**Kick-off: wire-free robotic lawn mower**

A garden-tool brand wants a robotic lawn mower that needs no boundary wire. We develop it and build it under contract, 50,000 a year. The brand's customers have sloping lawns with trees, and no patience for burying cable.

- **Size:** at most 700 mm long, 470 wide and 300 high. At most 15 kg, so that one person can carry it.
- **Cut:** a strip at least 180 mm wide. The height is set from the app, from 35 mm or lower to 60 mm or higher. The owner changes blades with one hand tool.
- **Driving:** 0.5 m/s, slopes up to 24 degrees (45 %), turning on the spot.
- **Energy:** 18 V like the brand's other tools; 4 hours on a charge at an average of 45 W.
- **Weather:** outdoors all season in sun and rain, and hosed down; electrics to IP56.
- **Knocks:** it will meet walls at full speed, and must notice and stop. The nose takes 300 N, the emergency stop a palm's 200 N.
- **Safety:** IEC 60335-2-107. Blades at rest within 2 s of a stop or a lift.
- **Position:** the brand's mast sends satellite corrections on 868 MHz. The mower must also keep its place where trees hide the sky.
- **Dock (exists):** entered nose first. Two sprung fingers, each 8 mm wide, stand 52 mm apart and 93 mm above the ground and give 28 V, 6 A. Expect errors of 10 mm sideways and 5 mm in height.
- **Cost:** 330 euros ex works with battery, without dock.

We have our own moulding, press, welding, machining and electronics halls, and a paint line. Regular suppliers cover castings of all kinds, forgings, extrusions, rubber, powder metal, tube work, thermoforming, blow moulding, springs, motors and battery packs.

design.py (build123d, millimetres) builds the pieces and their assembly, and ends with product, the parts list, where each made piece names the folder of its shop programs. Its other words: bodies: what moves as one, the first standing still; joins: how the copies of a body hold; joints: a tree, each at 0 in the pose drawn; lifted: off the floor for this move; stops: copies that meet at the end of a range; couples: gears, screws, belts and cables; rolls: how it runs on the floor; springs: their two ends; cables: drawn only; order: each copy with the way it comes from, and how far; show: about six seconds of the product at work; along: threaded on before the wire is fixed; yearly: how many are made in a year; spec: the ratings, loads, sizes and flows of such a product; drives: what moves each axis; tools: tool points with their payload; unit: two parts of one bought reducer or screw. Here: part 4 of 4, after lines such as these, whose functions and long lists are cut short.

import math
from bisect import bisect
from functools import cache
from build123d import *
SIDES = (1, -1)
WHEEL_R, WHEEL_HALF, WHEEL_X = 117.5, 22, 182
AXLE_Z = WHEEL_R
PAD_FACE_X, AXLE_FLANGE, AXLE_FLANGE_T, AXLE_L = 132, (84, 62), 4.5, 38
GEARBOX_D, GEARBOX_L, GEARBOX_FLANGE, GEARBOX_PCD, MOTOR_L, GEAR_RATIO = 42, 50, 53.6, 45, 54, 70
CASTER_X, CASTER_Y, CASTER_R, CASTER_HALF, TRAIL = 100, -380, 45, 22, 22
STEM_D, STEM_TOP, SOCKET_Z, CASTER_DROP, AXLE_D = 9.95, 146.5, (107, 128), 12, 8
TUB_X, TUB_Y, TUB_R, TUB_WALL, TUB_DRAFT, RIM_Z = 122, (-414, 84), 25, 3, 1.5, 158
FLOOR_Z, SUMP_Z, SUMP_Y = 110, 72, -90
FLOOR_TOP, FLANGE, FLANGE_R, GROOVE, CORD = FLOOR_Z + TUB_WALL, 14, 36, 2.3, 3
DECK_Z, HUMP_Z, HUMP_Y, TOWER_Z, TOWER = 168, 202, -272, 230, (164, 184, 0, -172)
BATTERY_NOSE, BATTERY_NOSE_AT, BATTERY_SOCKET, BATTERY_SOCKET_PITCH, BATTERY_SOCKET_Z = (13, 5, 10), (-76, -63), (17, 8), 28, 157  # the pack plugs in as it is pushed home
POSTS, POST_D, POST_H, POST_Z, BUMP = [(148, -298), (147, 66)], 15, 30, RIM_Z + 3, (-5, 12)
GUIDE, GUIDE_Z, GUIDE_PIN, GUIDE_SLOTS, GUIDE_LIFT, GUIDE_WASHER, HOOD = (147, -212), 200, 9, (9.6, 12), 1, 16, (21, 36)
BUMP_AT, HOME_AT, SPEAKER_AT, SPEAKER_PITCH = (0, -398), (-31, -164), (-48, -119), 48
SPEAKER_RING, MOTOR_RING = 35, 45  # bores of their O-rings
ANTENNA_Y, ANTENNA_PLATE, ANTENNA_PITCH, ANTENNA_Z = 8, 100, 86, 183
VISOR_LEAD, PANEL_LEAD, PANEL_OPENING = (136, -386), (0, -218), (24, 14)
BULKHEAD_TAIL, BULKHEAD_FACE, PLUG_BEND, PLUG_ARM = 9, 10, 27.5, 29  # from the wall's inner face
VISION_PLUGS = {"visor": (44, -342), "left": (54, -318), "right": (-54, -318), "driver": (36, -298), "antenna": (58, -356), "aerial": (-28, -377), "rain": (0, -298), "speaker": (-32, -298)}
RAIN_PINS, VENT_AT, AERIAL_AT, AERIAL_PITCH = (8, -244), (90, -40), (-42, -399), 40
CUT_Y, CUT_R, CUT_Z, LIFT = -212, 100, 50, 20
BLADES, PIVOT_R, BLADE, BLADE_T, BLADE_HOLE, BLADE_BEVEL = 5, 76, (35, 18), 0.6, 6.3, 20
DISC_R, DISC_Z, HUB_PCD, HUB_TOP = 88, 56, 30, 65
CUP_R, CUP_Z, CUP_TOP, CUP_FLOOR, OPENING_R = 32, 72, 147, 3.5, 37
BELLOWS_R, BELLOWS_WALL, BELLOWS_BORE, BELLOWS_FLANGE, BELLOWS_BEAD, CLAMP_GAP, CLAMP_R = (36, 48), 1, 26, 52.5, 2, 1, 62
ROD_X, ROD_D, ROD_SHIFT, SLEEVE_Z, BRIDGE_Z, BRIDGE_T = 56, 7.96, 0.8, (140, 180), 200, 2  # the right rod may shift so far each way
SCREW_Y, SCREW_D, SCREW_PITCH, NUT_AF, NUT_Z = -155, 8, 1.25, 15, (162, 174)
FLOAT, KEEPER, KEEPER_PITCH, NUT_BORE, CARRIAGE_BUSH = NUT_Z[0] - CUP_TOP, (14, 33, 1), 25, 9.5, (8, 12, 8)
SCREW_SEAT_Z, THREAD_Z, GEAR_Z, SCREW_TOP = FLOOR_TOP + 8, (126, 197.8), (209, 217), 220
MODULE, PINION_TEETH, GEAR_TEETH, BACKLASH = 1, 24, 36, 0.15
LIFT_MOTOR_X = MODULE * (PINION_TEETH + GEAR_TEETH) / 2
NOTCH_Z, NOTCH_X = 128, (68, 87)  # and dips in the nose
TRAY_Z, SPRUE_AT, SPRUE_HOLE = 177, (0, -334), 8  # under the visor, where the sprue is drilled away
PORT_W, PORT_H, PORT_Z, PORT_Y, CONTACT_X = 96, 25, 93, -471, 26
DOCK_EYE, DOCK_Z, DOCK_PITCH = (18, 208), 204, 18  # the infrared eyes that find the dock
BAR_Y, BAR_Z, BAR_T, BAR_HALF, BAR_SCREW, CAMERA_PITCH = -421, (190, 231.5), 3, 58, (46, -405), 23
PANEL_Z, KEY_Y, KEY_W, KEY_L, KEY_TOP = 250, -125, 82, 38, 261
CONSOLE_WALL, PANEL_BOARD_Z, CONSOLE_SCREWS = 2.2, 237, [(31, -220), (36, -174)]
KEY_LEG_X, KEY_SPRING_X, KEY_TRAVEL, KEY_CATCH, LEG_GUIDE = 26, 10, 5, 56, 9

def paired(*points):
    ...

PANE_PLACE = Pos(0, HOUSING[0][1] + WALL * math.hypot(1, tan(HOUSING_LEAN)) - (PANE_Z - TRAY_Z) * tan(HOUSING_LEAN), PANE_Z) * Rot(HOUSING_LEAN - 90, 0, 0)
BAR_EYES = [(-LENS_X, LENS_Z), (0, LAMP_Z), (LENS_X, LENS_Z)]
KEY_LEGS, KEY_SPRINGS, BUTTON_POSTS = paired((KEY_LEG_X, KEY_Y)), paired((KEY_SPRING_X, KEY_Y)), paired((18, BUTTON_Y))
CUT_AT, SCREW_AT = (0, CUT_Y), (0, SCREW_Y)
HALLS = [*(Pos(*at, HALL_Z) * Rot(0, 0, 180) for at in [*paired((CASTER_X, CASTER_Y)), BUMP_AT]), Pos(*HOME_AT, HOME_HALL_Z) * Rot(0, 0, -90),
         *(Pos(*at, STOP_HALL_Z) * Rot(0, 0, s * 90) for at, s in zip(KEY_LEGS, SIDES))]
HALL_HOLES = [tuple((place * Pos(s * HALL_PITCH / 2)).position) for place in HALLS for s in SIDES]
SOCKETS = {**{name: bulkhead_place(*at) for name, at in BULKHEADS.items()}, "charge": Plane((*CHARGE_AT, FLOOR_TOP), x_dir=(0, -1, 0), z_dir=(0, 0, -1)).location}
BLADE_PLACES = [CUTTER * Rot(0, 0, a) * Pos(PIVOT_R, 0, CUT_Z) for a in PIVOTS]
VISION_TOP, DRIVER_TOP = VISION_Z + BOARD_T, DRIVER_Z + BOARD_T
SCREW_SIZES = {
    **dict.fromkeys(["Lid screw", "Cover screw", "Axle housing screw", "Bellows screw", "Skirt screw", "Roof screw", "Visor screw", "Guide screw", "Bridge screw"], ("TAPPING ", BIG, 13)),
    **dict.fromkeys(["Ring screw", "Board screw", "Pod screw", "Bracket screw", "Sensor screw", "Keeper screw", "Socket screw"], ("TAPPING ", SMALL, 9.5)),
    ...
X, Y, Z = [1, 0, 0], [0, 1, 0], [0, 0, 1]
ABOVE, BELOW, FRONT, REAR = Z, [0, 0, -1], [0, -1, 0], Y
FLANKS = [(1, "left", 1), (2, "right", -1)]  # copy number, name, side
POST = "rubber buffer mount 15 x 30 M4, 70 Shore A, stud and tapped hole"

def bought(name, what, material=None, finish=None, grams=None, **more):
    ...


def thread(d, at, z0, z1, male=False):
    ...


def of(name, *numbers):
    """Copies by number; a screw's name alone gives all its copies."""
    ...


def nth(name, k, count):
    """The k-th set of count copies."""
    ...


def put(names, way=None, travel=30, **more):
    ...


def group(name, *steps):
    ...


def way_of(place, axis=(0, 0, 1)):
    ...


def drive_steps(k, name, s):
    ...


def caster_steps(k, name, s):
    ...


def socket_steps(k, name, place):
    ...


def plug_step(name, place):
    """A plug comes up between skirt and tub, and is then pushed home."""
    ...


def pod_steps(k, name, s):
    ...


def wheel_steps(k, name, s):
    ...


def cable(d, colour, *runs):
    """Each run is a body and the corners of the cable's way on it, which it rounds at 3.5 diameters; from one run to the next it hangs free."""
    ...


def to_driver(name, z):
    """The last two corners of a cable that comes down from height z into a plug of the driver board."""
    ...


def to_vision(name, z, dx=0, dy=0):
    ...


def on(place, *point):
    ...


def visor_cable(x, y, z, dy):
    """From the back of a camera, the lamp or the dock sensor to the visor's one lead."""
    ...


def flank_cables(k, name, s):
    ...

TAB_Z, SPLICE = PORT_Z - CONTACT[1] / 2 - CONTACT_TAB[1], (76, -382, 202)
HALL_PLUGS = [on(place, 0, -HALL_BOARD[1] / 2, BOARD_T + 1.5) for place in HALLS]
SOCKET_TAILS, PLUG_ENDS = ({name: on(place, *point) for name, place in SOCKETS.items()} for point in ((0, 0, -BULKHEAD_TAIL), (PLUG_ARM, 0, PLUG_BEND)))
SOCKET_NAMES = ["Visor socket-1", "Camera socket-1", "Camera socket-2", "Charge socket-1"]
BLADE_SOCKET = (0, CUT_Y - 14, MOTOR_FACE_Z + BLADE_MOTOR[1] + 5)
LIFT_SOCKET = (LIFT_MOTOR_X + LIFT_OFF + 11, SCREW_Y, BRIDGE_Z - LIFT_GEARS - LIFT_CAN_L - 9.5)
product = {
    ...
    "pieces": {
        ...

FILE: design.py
        **bought("Post foot", POST, "zinc steel", "zinc steel", 3, threads=[thread(4, (0, 0), 0, 6)]), **bought("Post rubber", POST, "rubber", "black rubber", 5),
        **bought("Post stud", POST, "zinc steel", "zinc steel", 3, threads=[thread(4, (0, 0), POST_H, POST_H + 8, True)]),
        **bought("Caster bush", "flanged sintered bush 10 x 16 x 10, flange 22 x 3", "sintered bronze", "bronze", 12),
        **bought("Carriage bush", "sintered bronze bush 8 x 12 x 8", "sintered bronze", "bronze", 3.4),
        **bought("Screw bush", "flanged sintered bush 6 x 10 x 6, flange 14 x 2", "sintered bronze", "bronze", 3),
        **bought("Wheel washer", "large washer ISO 7093 M6", "stainless steel 304", "stainless steel", 2.8), **bought("Large washer", "large washer ISO 7093 M4", "stainless steel 304", "stainless steel", 0.8),
        **bought("Guide washer", "mudguard washer 4.3 x 16 x 1", "stainless steel 304", "stainless steel", 1.5),
        # all ball bearings are the sealed 2RS kind, in the same sizes
        **bought("Wheel bearing inner ring", "BEARING 6001"), **bought("Wheel bearing outer ring", "BEARING 6001"),
        **bought("Screw bearing inner ring", "BEARING 625"), **bought("Screw bearing outer ring", "BEARING 625"),
        **bought("Axle O-ring", "ORING 56x2"), **bought("Motor O-ring", f"ORING {MOTOR_RING}x2"), **bought("Speaker O-ring", f"ORING {SPEAKER_RING}x2"),
        **bought("Vent O-ring", "ORING 12x2"), **bought("Socket O-ring", "ORING 16x1.5"), **bought("Clinch nut", "CLINCH M4"), **bought("Sealing ring", "flat sealing ring 3.2 x 6 x 1, aluminium, for M3", "aluminium", "aluminium", 0.1),
        **bought("Rain pin O-ring", "ORING 3x1.5"), **bought("Rain pin nut", "ISO4032 M3"), **bought("Magnet", "MAGNET 10x5"), **bought("Bump magnet", "MAGNET 10x5"), **bought("Insert", "INSERT M4x8"), **bought("Stem nut", "ISO7040 M8"),
        **bought("Stem clip", "DIN6799 8"), **bought("Axle clip", "DIN6799 6"), **bought("Gear clip", "DIN6799 4"),
        **{name: {"bought": f"{kind}{d}x{length}"} for name, (kind, d, length) in SCREW_SIZES.items()}},
    "bodies": {
        "chassis": ["Chassis tub-1"],
        "shell": ["Top shell-1", "Skirt-1", "Rear fascia-1", "Visor roof-1", "Visor housing-1", "Visor window-1", "Visor gasket-1", "Visor seal-1", "Optics mask-1", "Camera bar-1", "Headlamp-1", "Dock sensor-1",
                  "Contact holder-1", "Bump magnet-1", *of("Guide washer", 1, 2),
                  *(c for name in ("Camera", "Post stud", "Insert") for c in of(name, 1, 2, 3, 4)), *(c for name in ("Camera pod", "Pod window", "Charging contact") for c in of(name, 1, 2)),
                  *(c for name in ("Skirt", "Fascia", "Roof", "Visor", "Pod", "Bracket", "Camera", "Contact", "Guide") for c in of(f"{name} screw"))],
        "stop key": ["Stop key-1", *of("Magnet", 4, 5)],
        **{f"{name} wheel": [*(f"{part}-{k}" for part in ("Wheel hub", "Tyre", "Wheel ring", "Wheel cap", "Wheel washer", "Wheel screw", "Drive dog", "Wheel shaft", "Wheel gearbox carrier")),
                             *nth("Wheel bearing inner ring", k, 2), *nth("Ring screw", k, 5)] for k, name, _ in FLANKS},
        **{f"{name} rotor": [f"Wheel motor rotor-{k}"] for k, name, _ in FLANKS},
        **{f"{name} fork": [f"{part}-{k}" for part in ("Caster fork", "Caster stem", "Stem nut", "Stem clip", "Caster axle", "Axle clip", "Magnet")] for k, name, _ in FLANKS},
        **{f"{name} caster wheel": nth("Caster wheel half", k, 2) for k, name, _ in FLANKS},
        "lift pinion": ["Lift pinion-1", "Lift motor shaft-1"],
        "lead screw": ["Lead screw-1", "Lift gear-1", "Gear clip-1", "Screw bearing inner ring-1"],
        "lift nut": ["Lift nut-1"],
        "carriage": ["Motor cup-1", "Blade motor stator-1", "Motor plate-1", "Blade shield-1", "Bellows-1", "Magnet-3", "Motor O-ring-1", "Nut keeper-1", *nth("Carriage bush", 1, 4), *nth("Clinch nut", 1, 4),
                     *of("Large washer", 2, 3, 4, 5), *of("Blade motor screw"), *of("Shield screw"), *of("Keeper screw")],
        "disc": ["Blade disc-1", "Disc hub-1", "Blade motor rotor-1", "Large washer-1", *of("Disc screw"), *nth("Blade screw", 1, BLADES), *of("Insert", 5, 6, 7, 8, 9)],
        **{f"blade {k}": [f"Blade-{k}"] for k in range(1, BLADES + 1)}},
    "joins": [
        *([f"Insert-{k}", "Top shell-1" if k < 5 else "Blade disc-1", "press"] for k in range(1, 10)),  # knurled, and melted in
        # thread locker on the wheels' and the disc's screws; the other metric screws, the blades' too, come with a locking patch, which their names leave out
        *([f"Wheel screw-{k}", f"Wheel shaft-{k}", "glue"] for k in (1, 2)), ["Disc screw-4", "Blade motor rotor-1", "glue"], *([f"Disc screw-{k}", "Disc hub-1", "glue"] for k in (1, 2, 3)),
        *([f"{part}-{k}", seat, "press"] for k in range(1, 5) for part, seat in (("Caster bush", "Chassis tub-1"), ("Carriage bush", "Motor cup-1"), ("Clinch nut", "Motor plate-1"))),
        *([f"Wheel bearing {ring} ring-{k}", f"{seat}-{(k + 1) // 2}", "press"] for k in range(1, 5) for ring, seat in (("inner", "Wheel shaft"), ("outer", "Axle housing"))),
        *(join for k in (1, 2) for join in (
            [f"Tyre-{k}", f"Wheel hub-{k}", "overmould"], [f"Wheel cap-{k}", f"Wheel ring-{k}", "snap"], [f"Shaft seal-{k}", f"Axle housing-{k}", "press"],
            [f"Caster wheel half-{2 * k - 1}", f"Caster wheel half-{2 * k}", "weld"], [f"Magnet-{k}", f"Caster stem-{k}", "glue"], [f"Pod window-{k}", f"Camera pod-{k}", "glue"],
            [f"Battery pad-{k}", "Battery-1", "glue"], [f"Socket cap-{k}", "Chassis tub-1", "press"], [f"Magnet-{k + 3}", "Stop key-1", "glue"], ["Optics mask-1", f"Camera-{k}", "press"])),
        ["Bump magnet-1", "Top shell-1", "glue"], ["Magnet-3", "Motor cup-1", "glue"], ["Visor gasket-1", "Visor housing-1", "glue"], ["Console gasket-1", "Console-1", "glue"], ["Keypad-1", "Console-1", "glue"],
        ["Screw bearing inner ring-1", "Lead screw-1", "press"], ["Screw bearing outer ring-1", "Chassis tub-1", "press"], ["Screw bush-1", "Lift bridge-1", "press"],
        ["Lift pinion-1", "Lift motor shaft-1", "press"], ["Visor window-1", "Visor housing-1", "glue"], ["Panel overlay-1", "Console-1", "glue"], ["Display window-1", "Panel overlay-1", "glue"],
        ["Thermal pad-1", "Processor-1", "glue"], ["Satellite antenna-1", "Ground plane-1", "glue"], ["Processor-1", "Vision board-1", "solder"],
        ["Breather vent-1", "Chassis lid-1", "snap"], ["Visor seal-1", "Visor housing-1", "snap"]],
    "joints": [
        *(joint for _, name, s in FLANKS for joint in (
            {"name": f"{name} wheel", "type": "hinge", "on": "chassis", "moves": f"{name} wheel", "at": [s * WHEEL_X, 0, AXLE_Z], "axis": X},
            {"name": f"{name} rotor", "type": "hinge", "on": "chassis", "moves": f"{name} rotor", "at": [s * (PAD_FACE_X - GEARBOX_L), 0, AXLE_Z], "axis": X},
            {"name": f"{name} swivel", "type": "turn-slide", "on": "chassis", "moves": f"{name} fork", "at": [s * CASTER_X, CASTER_Y, SOCKET_Z[0]], "axis": Z, "range": [-CASTER_DROP, 0], "lifted": True},
            {"name": f"{name} caster", "type": "hinge", "on": f"{name} fork", "moves": f"{name} caster wheel", "at": [s * CASTER_X, CASTER_Y + TRAIL, CASTER_R], "axis": X})),
        {"name": "lift pinion", "type": "hinge", "on": "chassis", "moves": "lift pinion", "at": [LIFT_MOTOR_X, SCREW_Y, BRIDGE_Z], "axis": Z},
        {"name": "lead screw", "type": "hinge", "on": "chassis", "moves": "lead screw", "at": [*SCREW_AT, SCREW_SEAT_Z], "axis": Z},
        {"name": "lift", "type": "slide", "on": "chassis", "moves": "lift nut", "at": [*SCREW_AT, NUT_Z[0]], "axis": Z, "range": [-LIFT, LIFT]},
        {"name": "float", "type": "slide", "on": "lift nut", "moves": "carriage", "at": [*CUT_AT, CUP_TOP], "axis": Z, "range": [0, FLOAT]},  # in the top 15 mm of the lift the bridge ends it sooner
        {"name": "spindle", "type": "hinge", "on": "carriage", "moves": "disc", "at": [*CUT_AT, DISC_Z], "axis": Z},
        *({"name": f"blade {k}", "type": "hinge", "on": "disc", "moves": f"blade {k}", "at": list(place.position), "axis": Z} for k, place in enumerate(BLADE_PLACES, 1)),
        {"name": "bump", "type": "slide", "on": "chassis", "moves": "shell", "at": [*GUIDE, GUIDE_Z - TUB_WALL / 2], "axis": Y, "range": list(BUMP)},  # a knock on a corner also turns the shell a little
        {"name": "stop", "type": "slide", "on": "chassis", "moves": "stop key", "at": [0, KEY_Y, PANEL_Z], "axis": Z, "range": [-KEY_TRAVEL, 0]}],
    "stops": [
        *(stop for k, name, _ in FLANKS for stop in ({"joint": f"{name} swivel.slide", "at": -CASTER_DROP, "between": [f"Stem clip-{k}", f"Caster bush-{2 * k}"]},
                                                     {"joint": f"{name} swivel.slide", "at": 0, "between": [f"Caster stem-{k}", f"Caster bush-{2 * k - 1}"]})),
        *({"joint": "bump", "at": end, "between": ["Top shell-1", "Chassis lid-1"]} for end in BUMP),
        {"joint": "stop", "at": 0, "between": ["Stop key-1", "Console-1"]}, {"joint": "stop", "at": -KEY_TRAVEL, "between": ["Stop key-1", "Chassis lid-1"]},
        {"joint": "lift", "at": -LIFT, "between": ["Motor cup-1", "Chassis tub-1"]}, {"joint": "lift", "at": LIFT, "between": ["Motor cup-1", "Lift bridge-1"]},
        {"joint": "float", "at": 0, "between": ["Motor cup-1", "Lift nut-1"]}, {"joint": "float", "at": FLOAT, "between": ["Nut keeper-1", "Lift nut-1"]}],
    "couples": [
        *({"follows": f"{name} rotor", "drive": f"{name} wheel", "ratio": GEAR_RATIO, "between": [f"Wheel motor rotor-{k}", f"Wheel gearbox carrier-{k}"], "unit": True} for k, name, _ in FLANKS),
        {"follows": "lead screw", "drive": "lift", "ratio": -360 / SCREW_PITCH, "between": ["Lead screw-1", "Lift nut-1"]},
        {"follows": "lift pinion", "drive": "lead screw", "ratio": -GEAR_TEETH / PINION_TEETH, "between": ["Lift pinion-1", "Lift gear-1"]}],
    "springs": [
        *({"copy": f"Key spring-{k}", "from": ["chassis", [*at, TOWER_Z]], "to": ["stop key", [*at, KEY_TOP - 2]]} for k, at in enumerate(KEY_SPRINGS, 1)),
        *({"copy": f"Post rubber-{k}", "from": ["chassis", [*at, POST_Z + 1.5]], "to": ["shell", [*at, POST_Z + POST_H - 1.5]]} for k, at in enumerate(paired(*POSTS), 1)),
        {"copy": "Bellows-1", "from": ["chassis", [*CUT_AT, FLOOR_Z]], "to": ["carriage", [*CUT_AT, CUP_Z - CLAMP_GAP]]}],
    "drives": [
        # 0.08 N m x 70 x 0.72 at 43 rpm, which is 0.53 m/s; the 24 degree slope asks 3.7 N m
        *({"joint": f"{name} wheel", "by": [f"Wheel motor stator-{k}", f"Wheel motor rotor-{k}"], "rated": 4, "peak": 7, "speed": 257} for k, name, _ in FLANKS),
        {"joint": "spindle", "by": ["Blade motor stator-1", "Blade motor rotor-1"], "rated": 0.25, "peak": 0.35, "speed": 18000},
        # 200 rpm x 24 / 36 x 1.25 mm; the driver's limit of 0.6 A gives 0.25 N m at the screw and 230 N, and the thread locks itself
        {"joint": "lift", "by": ["Lift motor-1", "Lift motor shaft-1"], "rated": 60, "peak": 230, "speed": 2.8}],
    "tools": [{"on": "Blade disc-1", "at": [*CUT_AT, CUT_Z], "payload_kg": 0}],
    "rolls": {"along": FRONT, "wheels": [*([f"{name} wheel", f"Tyre-{k}"] for k, name, _ in FLANKS), *([f"{name} caster", *nth("Caster wheel half", k, 2)] for k, name, _ in FLANKS)]},
    # Supply: the pack gives 18 V (15 to 21), 10.2 A with all drives at their ratings and 15.7 A at their peaks, through a 20 A fuse on the driver board. The nose contacts bring 28 V to the charger, which gives 21 V, 3 A.
    # On and off: all but the charger lies behind the main switch Q4. The power key or the dock closes it, and the controller holds it or lets it go; switched off, the board draws 40 uA.
    # Rails: 18 V, 14.7 A for the motors, behind the stop switch (Q1 and Q5), past which a resistor feeds only the gate drivers; 5 V, 3 A for vision board and lamp; 3.3 V, 0.3 A for logic, panel and sensors.
    # Wheel motors (1.9 A, 3.2 A peak each) and blade motor (5.5 A, 7.7 A peak): a three-phase bridge each, with 3 phases and 5 Hall wires in one cable, and 2 more for the blade motor's thermistor; they brake by shorting the phases.
    # Lift motor (0.6 A peak) and its encoder: an H-bridge on the motors' rail, pulsed to 12 V, 6 wires. Lift, bump and home sensors: 3 wires each to the safety controller, whose tilt sensor tells of a lift by the tail only beyond a slope of 24 degrees.
    # Stop key: two sensors, each with 3 wires of its own. A press or a broken wire clears a latch, which opens the stop switch at once and tells the controller to brake; only the start key sets it again.
    # Panel: 3.3 V, a serial link, and the lines of the power and start keys. Vision board: 5 V and a serial link; satellite antenna, radio aerial, speaker and rain pins plug into it. There is no fan.
    # The visor's 12 wires (two cameras, dock sensor, lamp) and each side camera's 4 reach the vision board through the sockets in the tub's flanks.
    "cables": [
        cable(5, "red", ("chassis", (*BATTERY_NOSE_AT, BATTERY_SOCKET_Z + 6), (*BATTERY_NOSE_AT, 192), *to_driver("battery", 192))),
        *(lead for flank in FLANKS for lead in flank_cables(*flank)),
        cable(5, "black", ("carriage", BLADE_SOCKET, (*BLADE_SOCKET[:2], CUP_TOP + 6)),
              ("chassis", (-62, -250, 152), (-62, -250, 130), (-104, -250, 130), (-104, -170, 130), (-104, -105, 192), *to_driver("blade", 192))),
        cable(3.5, "grey", ("chassis", LIFT_SOCKET, (*LIFT_SOCKET[:2], 122), (40, -105, 122), (30, -105, 186), *to_driver("lift", 186))),
        cable(3.5, "grey", ("chassis", (*PANEL_LEAD, PANEL_BOARD_Z - 4), (*PANEL_LEAD, 214), (-64, -200, 214), (-64, -122, 214), (-36, -108, 214), (-24, -100, 184), *to_driver("panel", 184))),
        cable(4, "blue", ("chassis", *to_vision("driver", 146)[::-1], (107, -270, 146), (107, -170, 146), (107, -105, 190), *to_driver("vision", 190))),
        cable(3.5, "grey", ("chassis", HALL_PLUGS[2], (0, -373, HALL_PLUGS[2][2]), (38, -368, 161), (38, -290, 161), (90, -240, 156), (90, -120, 179), (90, -90, 179), *to_driver("bump", 181))),
        cable(3.5, "grey", ("chassis", HALL_PLUGS[3], (-56, *HALL_PLUGS[3][1:]), (-56, -122, HALL_PLUGS[3][2]), (-58, -106, 181), *to_driver("home", 181))),
        cable(2.5, "black", ("chassis", (0, ANTENNA_Y, ANTENNA_Z - 4), (0, ANTENNA_Y, 169.5), (112, ANTENNA_Y, 169.5), (112, -225, 169.5), (80, -275, 157), *to_vision("antenna", 157))),
        *(cable(1.5, colour, ("chassis", *((x + s, y, z + s * (z > 149)) for x, y, z in ((*SPEAKER_AT, FLOOR_TOP + 17), (*SPEAKER_AT, 156), (-90, SPEAKER_AT[1], 156), (-90, -275, 156), *to_vision("speaker", 150)))))
          for s, colour in zip(SIDES, ("red", "black"))),
        cable(1.8, "black", ("chassis", *to_vision("aerial", 140)[::-1], (*AERIAL_AT, 140), (*AERIAL_AT, VISION_TOP))),
        *(visor_cable(x, BAR_Y + 9, z, dy) for (x, z), dy in zip(BAR_EYES, (6, -2, -8))), visor_cable(0, BAR_Y + 3, DOCK_Z - 2, 2),
        cable(5, "black", ("shell", SPLICE, (*VISOR_LEAD, SPLICE[2]), (*VISOR_LEAD, TRAY_Z - 6), (VISOR_LEAD[0] + 4, VISOR_LEAD[1] - 2, TRAY_Z - 16)),
              ("chassis", on(SOCKETS["visor"], PLUG_ARM + 6, 0, PLUG_BEND), PLUG_ENDS["visor"])),
        cable(4, "black", ("chassis", SOCKET_TAILS["visor"], (94, *SOCKET_TAILS["visor"][1:]), (72, VISION_PLUGS["visor"][1], 151), *to_vision("visor", 151)))],
    "order": [
        put("Chassis tub-1"), *(step for k, socket in enumerate(zip(SOCKET_NAMES, SOCKETS.values()), 1) for step in socket_steps(k, *socket)),
        *(step for flank in FLANKS for step in (*drive_steps(*flank), *caster_steps(*flank))),
        put("Speaker O-ring-1", ABOVE, 60), put(["Speaker-1", "Radio aerial-1", "Battery socket-1"], ABOVE, 60), put([*nth("Sensor screw", 4, 4), *of("Socket screw")], ABOVE, 60),
        group("vision", put("Vision board-1"), put("Processor-1", ABOVE), put("Thermal pad-1", ABOVE), put("Heat sink-1", ABOVE), put(of("Heat sink screw"), BELOW)),
        put("@vision", ABOVE, 60), put(nth("Board screw", 2, 4), ABOVE, 60),
        group("spindle screw", put("Lead screw-1"), put(["Screw bearing inner ring-1", "Screw bearing outer ring-1"], BELOW)),
        put("Bellows-1", BELOW, 70), put("Bellows ring-1", BELOW, 70), put(of("Bellows screw"), BELOW, 70), put(of("Guide rod", 1, 2), ABOVE, 60),
        group("carriage", put("Motor cup-1"), put([*of("Carriage bush", 2, 4), "Magnet-3"], ABOVE), put([*of("Carriage bush", 1, 3), "Lift nut-1"], BELOW, 110), put("Nut keeper-1", BELOW, 80), put(of("Keeper screw"), BELOW, 90),
              put("@spindle screw", BELOW, 150), put("Motor O-ring-1", ABOVE, 130), put(["Blade motor stator-1", "Blade motor rotor-1"], ABOVE, 130)),
        group("plate", put("Motor plate-1"), put(nth("Clinch nut", 1, 4), ABOVE)),
        put("@carriage", ABOVE, 170), put("@plate", BELOW), put(of("Blade motor screw"), BELOW), put("Blade shield-1", BELOW, 40), put(of("Large washer", 2, 3, 4, 5), BELOW), put(of("Shield screw"), BELOW),
        group("bridge", put("Lift bridge-1"), put("Screw bush-1", BELOW, 90), put(["Lift motor-1", "Lift motor shaft-1"], BELOW, 110), put(of("Lift motor screw"), ABOVE), put("Lift pinion-1", ABOVE)),
        put("@bridge", ABOVE, 110), put(of("Bridge screw"), ABOVE, 110), put("Lift gear-1", ABOVE), put("Gear clip-1", FRONT, 12),
        group("disc", put("Blade disc-1"), put(of("Insert", 5, 6, 7, 8, 9), BELOW), put("Disc hub-1", ABOVE), put(of("Disc screw", 1, 2, 3), BELOW), put(nth("Blade", 1, BLADES), BELOW), put(nth("Blade screw", 1, BLADES), BELOW)),
        put("@disc", BELOW), put("Large washer-1", BELOW), put("Disc screw-4", BELOW),
        put("Driver board-1", ABOVE), put(nth("Board screw", 1, 4), ABOVE),
        group("pack", put("Battery-1"), put(of("Battery pad", 1, 2), ABOVE)), put("@pack", BELOW, 110),
        group("hatch", put("Battery cover-1"), put("Cover gasket-1", ABOVE)), put("@hatch", BELOW), put(of("Cover screw"), BELOW),
        group("key", put("Stop key-1"), put(of("Magnet", 4, 5), BELOW)),
        group("console", put("Console-1"), put("Panel overlay-1", ABOVE), put("Display window-1", BELOW), put("@key", BELOW, 40), put("Keypad-1", BELOW), put("Panel board-1", BELOW), put("Console gasket-1", BELOW)),
        group("antenna", put("Ground plane-1"), put("Satellite antenna-1", ABOVE)),
        group("lid", put("Chassis lid-1"), put([*of("Key spring", 1, 2), *of("Rain pin O-ring", 1, 2), "Vent O-ring-1"], ABOVE), put([*of("Rain pin", 1, 2), "Breather vent-1"], ABOVE), put(of("Rain pin nut", 1, 2), BELOW, 80),
              put("@console", ABOVE, 40), put(of("Console screw"), BELOW, 90),
              put("@antenna", BELOW, 50), put(nth("Board screw", 3, 4), BELOW, 50), put(nth("Hall board", 1, len(HALLS)), BELOW, 80), put(nth("Sensor screw", 1, len(HALL_HOLES)), BELOW, 80)),
        put("Lid seal-1", ABOVE, 80), put("@lid", ABOVE, 80), put(of("Lid screw"), ABOVE),
        group("bar", put("Camera bar-1"), put(["Camera-1", "Camera-2", "Headlamp-1", "Dock sensor-1"], REAR), put(of("Camera screw"), REAR), put("Optics mask-1", FRONT)),
        group("visor", put("Visor housing-1"), put("Visor window-1", way_of(PANE_PLACE), 8), put(["Visor seal-1", "Visor gasket-1"], ABOVE, 60), put("@bar", ABOVE, 60), put(of("Bracket screw", 1, 2), ABOVE, 60),
              put("Visor roof-1", ABOVE, 60), put(of("Roof screw"), BELOW, 50)),

        group("contacts", put("Contact holder-1"), put(of("Charging contact", 1, 2), REAR), put(of("Contact screw"), REAR)),
        group("skirt", put("Skirt-1"), put("@contacts", REAR, 40), put(of("Bracket screw", 3, 4), BELOW, 80)),
        group("shell", put("Top shell-1"), put([*of("Insert", 1, 2, 3, 4), "Bump magnet-1"], BELOW, 90), put("@visor", ABOVE, 80), put(of("Visor screw"), BELOW, 70),
              *(step for flank in FLANKS for step in pod_steps(*flank)), put("Rear fascia-1", BELOW, 110), put(of("Fascia screw"), BELOW, 150), put("@skirt", BELOW, 90), put(of("Skirt screw"), BELOW, 150),
              *(put([f"Post {part}-{k}" for part in ("foot", "rubber", "stud")], BELOW, 150) for k in range(1, 5))),
        put("@shell", ABOVE, 220), put(of("Post screw"), BELOW, 110), put(of("Guide washer", 1, 2), BELOW, 150), put(of("Guide screw"), BELOW, 150),
        *(plug_step(name.replace("socket", "plug"), place) for name, place in zip(SOCKET_NAMES, SOCKETS.values())),
        *(step for flank in FLANKS for step in wheel_steps(*flank))],
    "show": [
        {"move": {"lift": -LIFT}, "seconds": 0.8},
        {"light": True, "move": {"roll": 500, "spindle": -2160}, "seconds": 2.2, "steady": True},
        {"move": {"bump": BUMP[1]}, "seconds": 0.2},
        {"move": {"bump": 0, "roll": 420, "left swivel.turn": 180, "right swivel.turn": -180, "lift": LIFT, "spindle": -2880}, "seconds": 1.2},
        {"move": {"roll": 100, "spindle": -4320}, "seconds": 1.4, "steady": True},
        {"move": {"stop": -KEY_TRAVEL}, "seconds": 0.4}],
    "spec": {"size": [419, 633, 269], "grams": 13000, "volts": 18, "watts": 45, "run_hours": 4, "ip": 56,
             # the nose against a wall at 0.5 m/s (205 N, with a margin), a palm on the stop key, and a blocked wheel
             "loads": [{"on": "Skirt-1", "newtons": 300, "way": REAR, "at": [0, PORT_Y, NOTCH_Z - 12]}, {"on": "Stop key-1", "newtons": 200, "way": BELOW, "at": [0, KEY_Y, KEY_TOP]},
                       {"joint": "left wheel", "newton_metres": 7}]}}
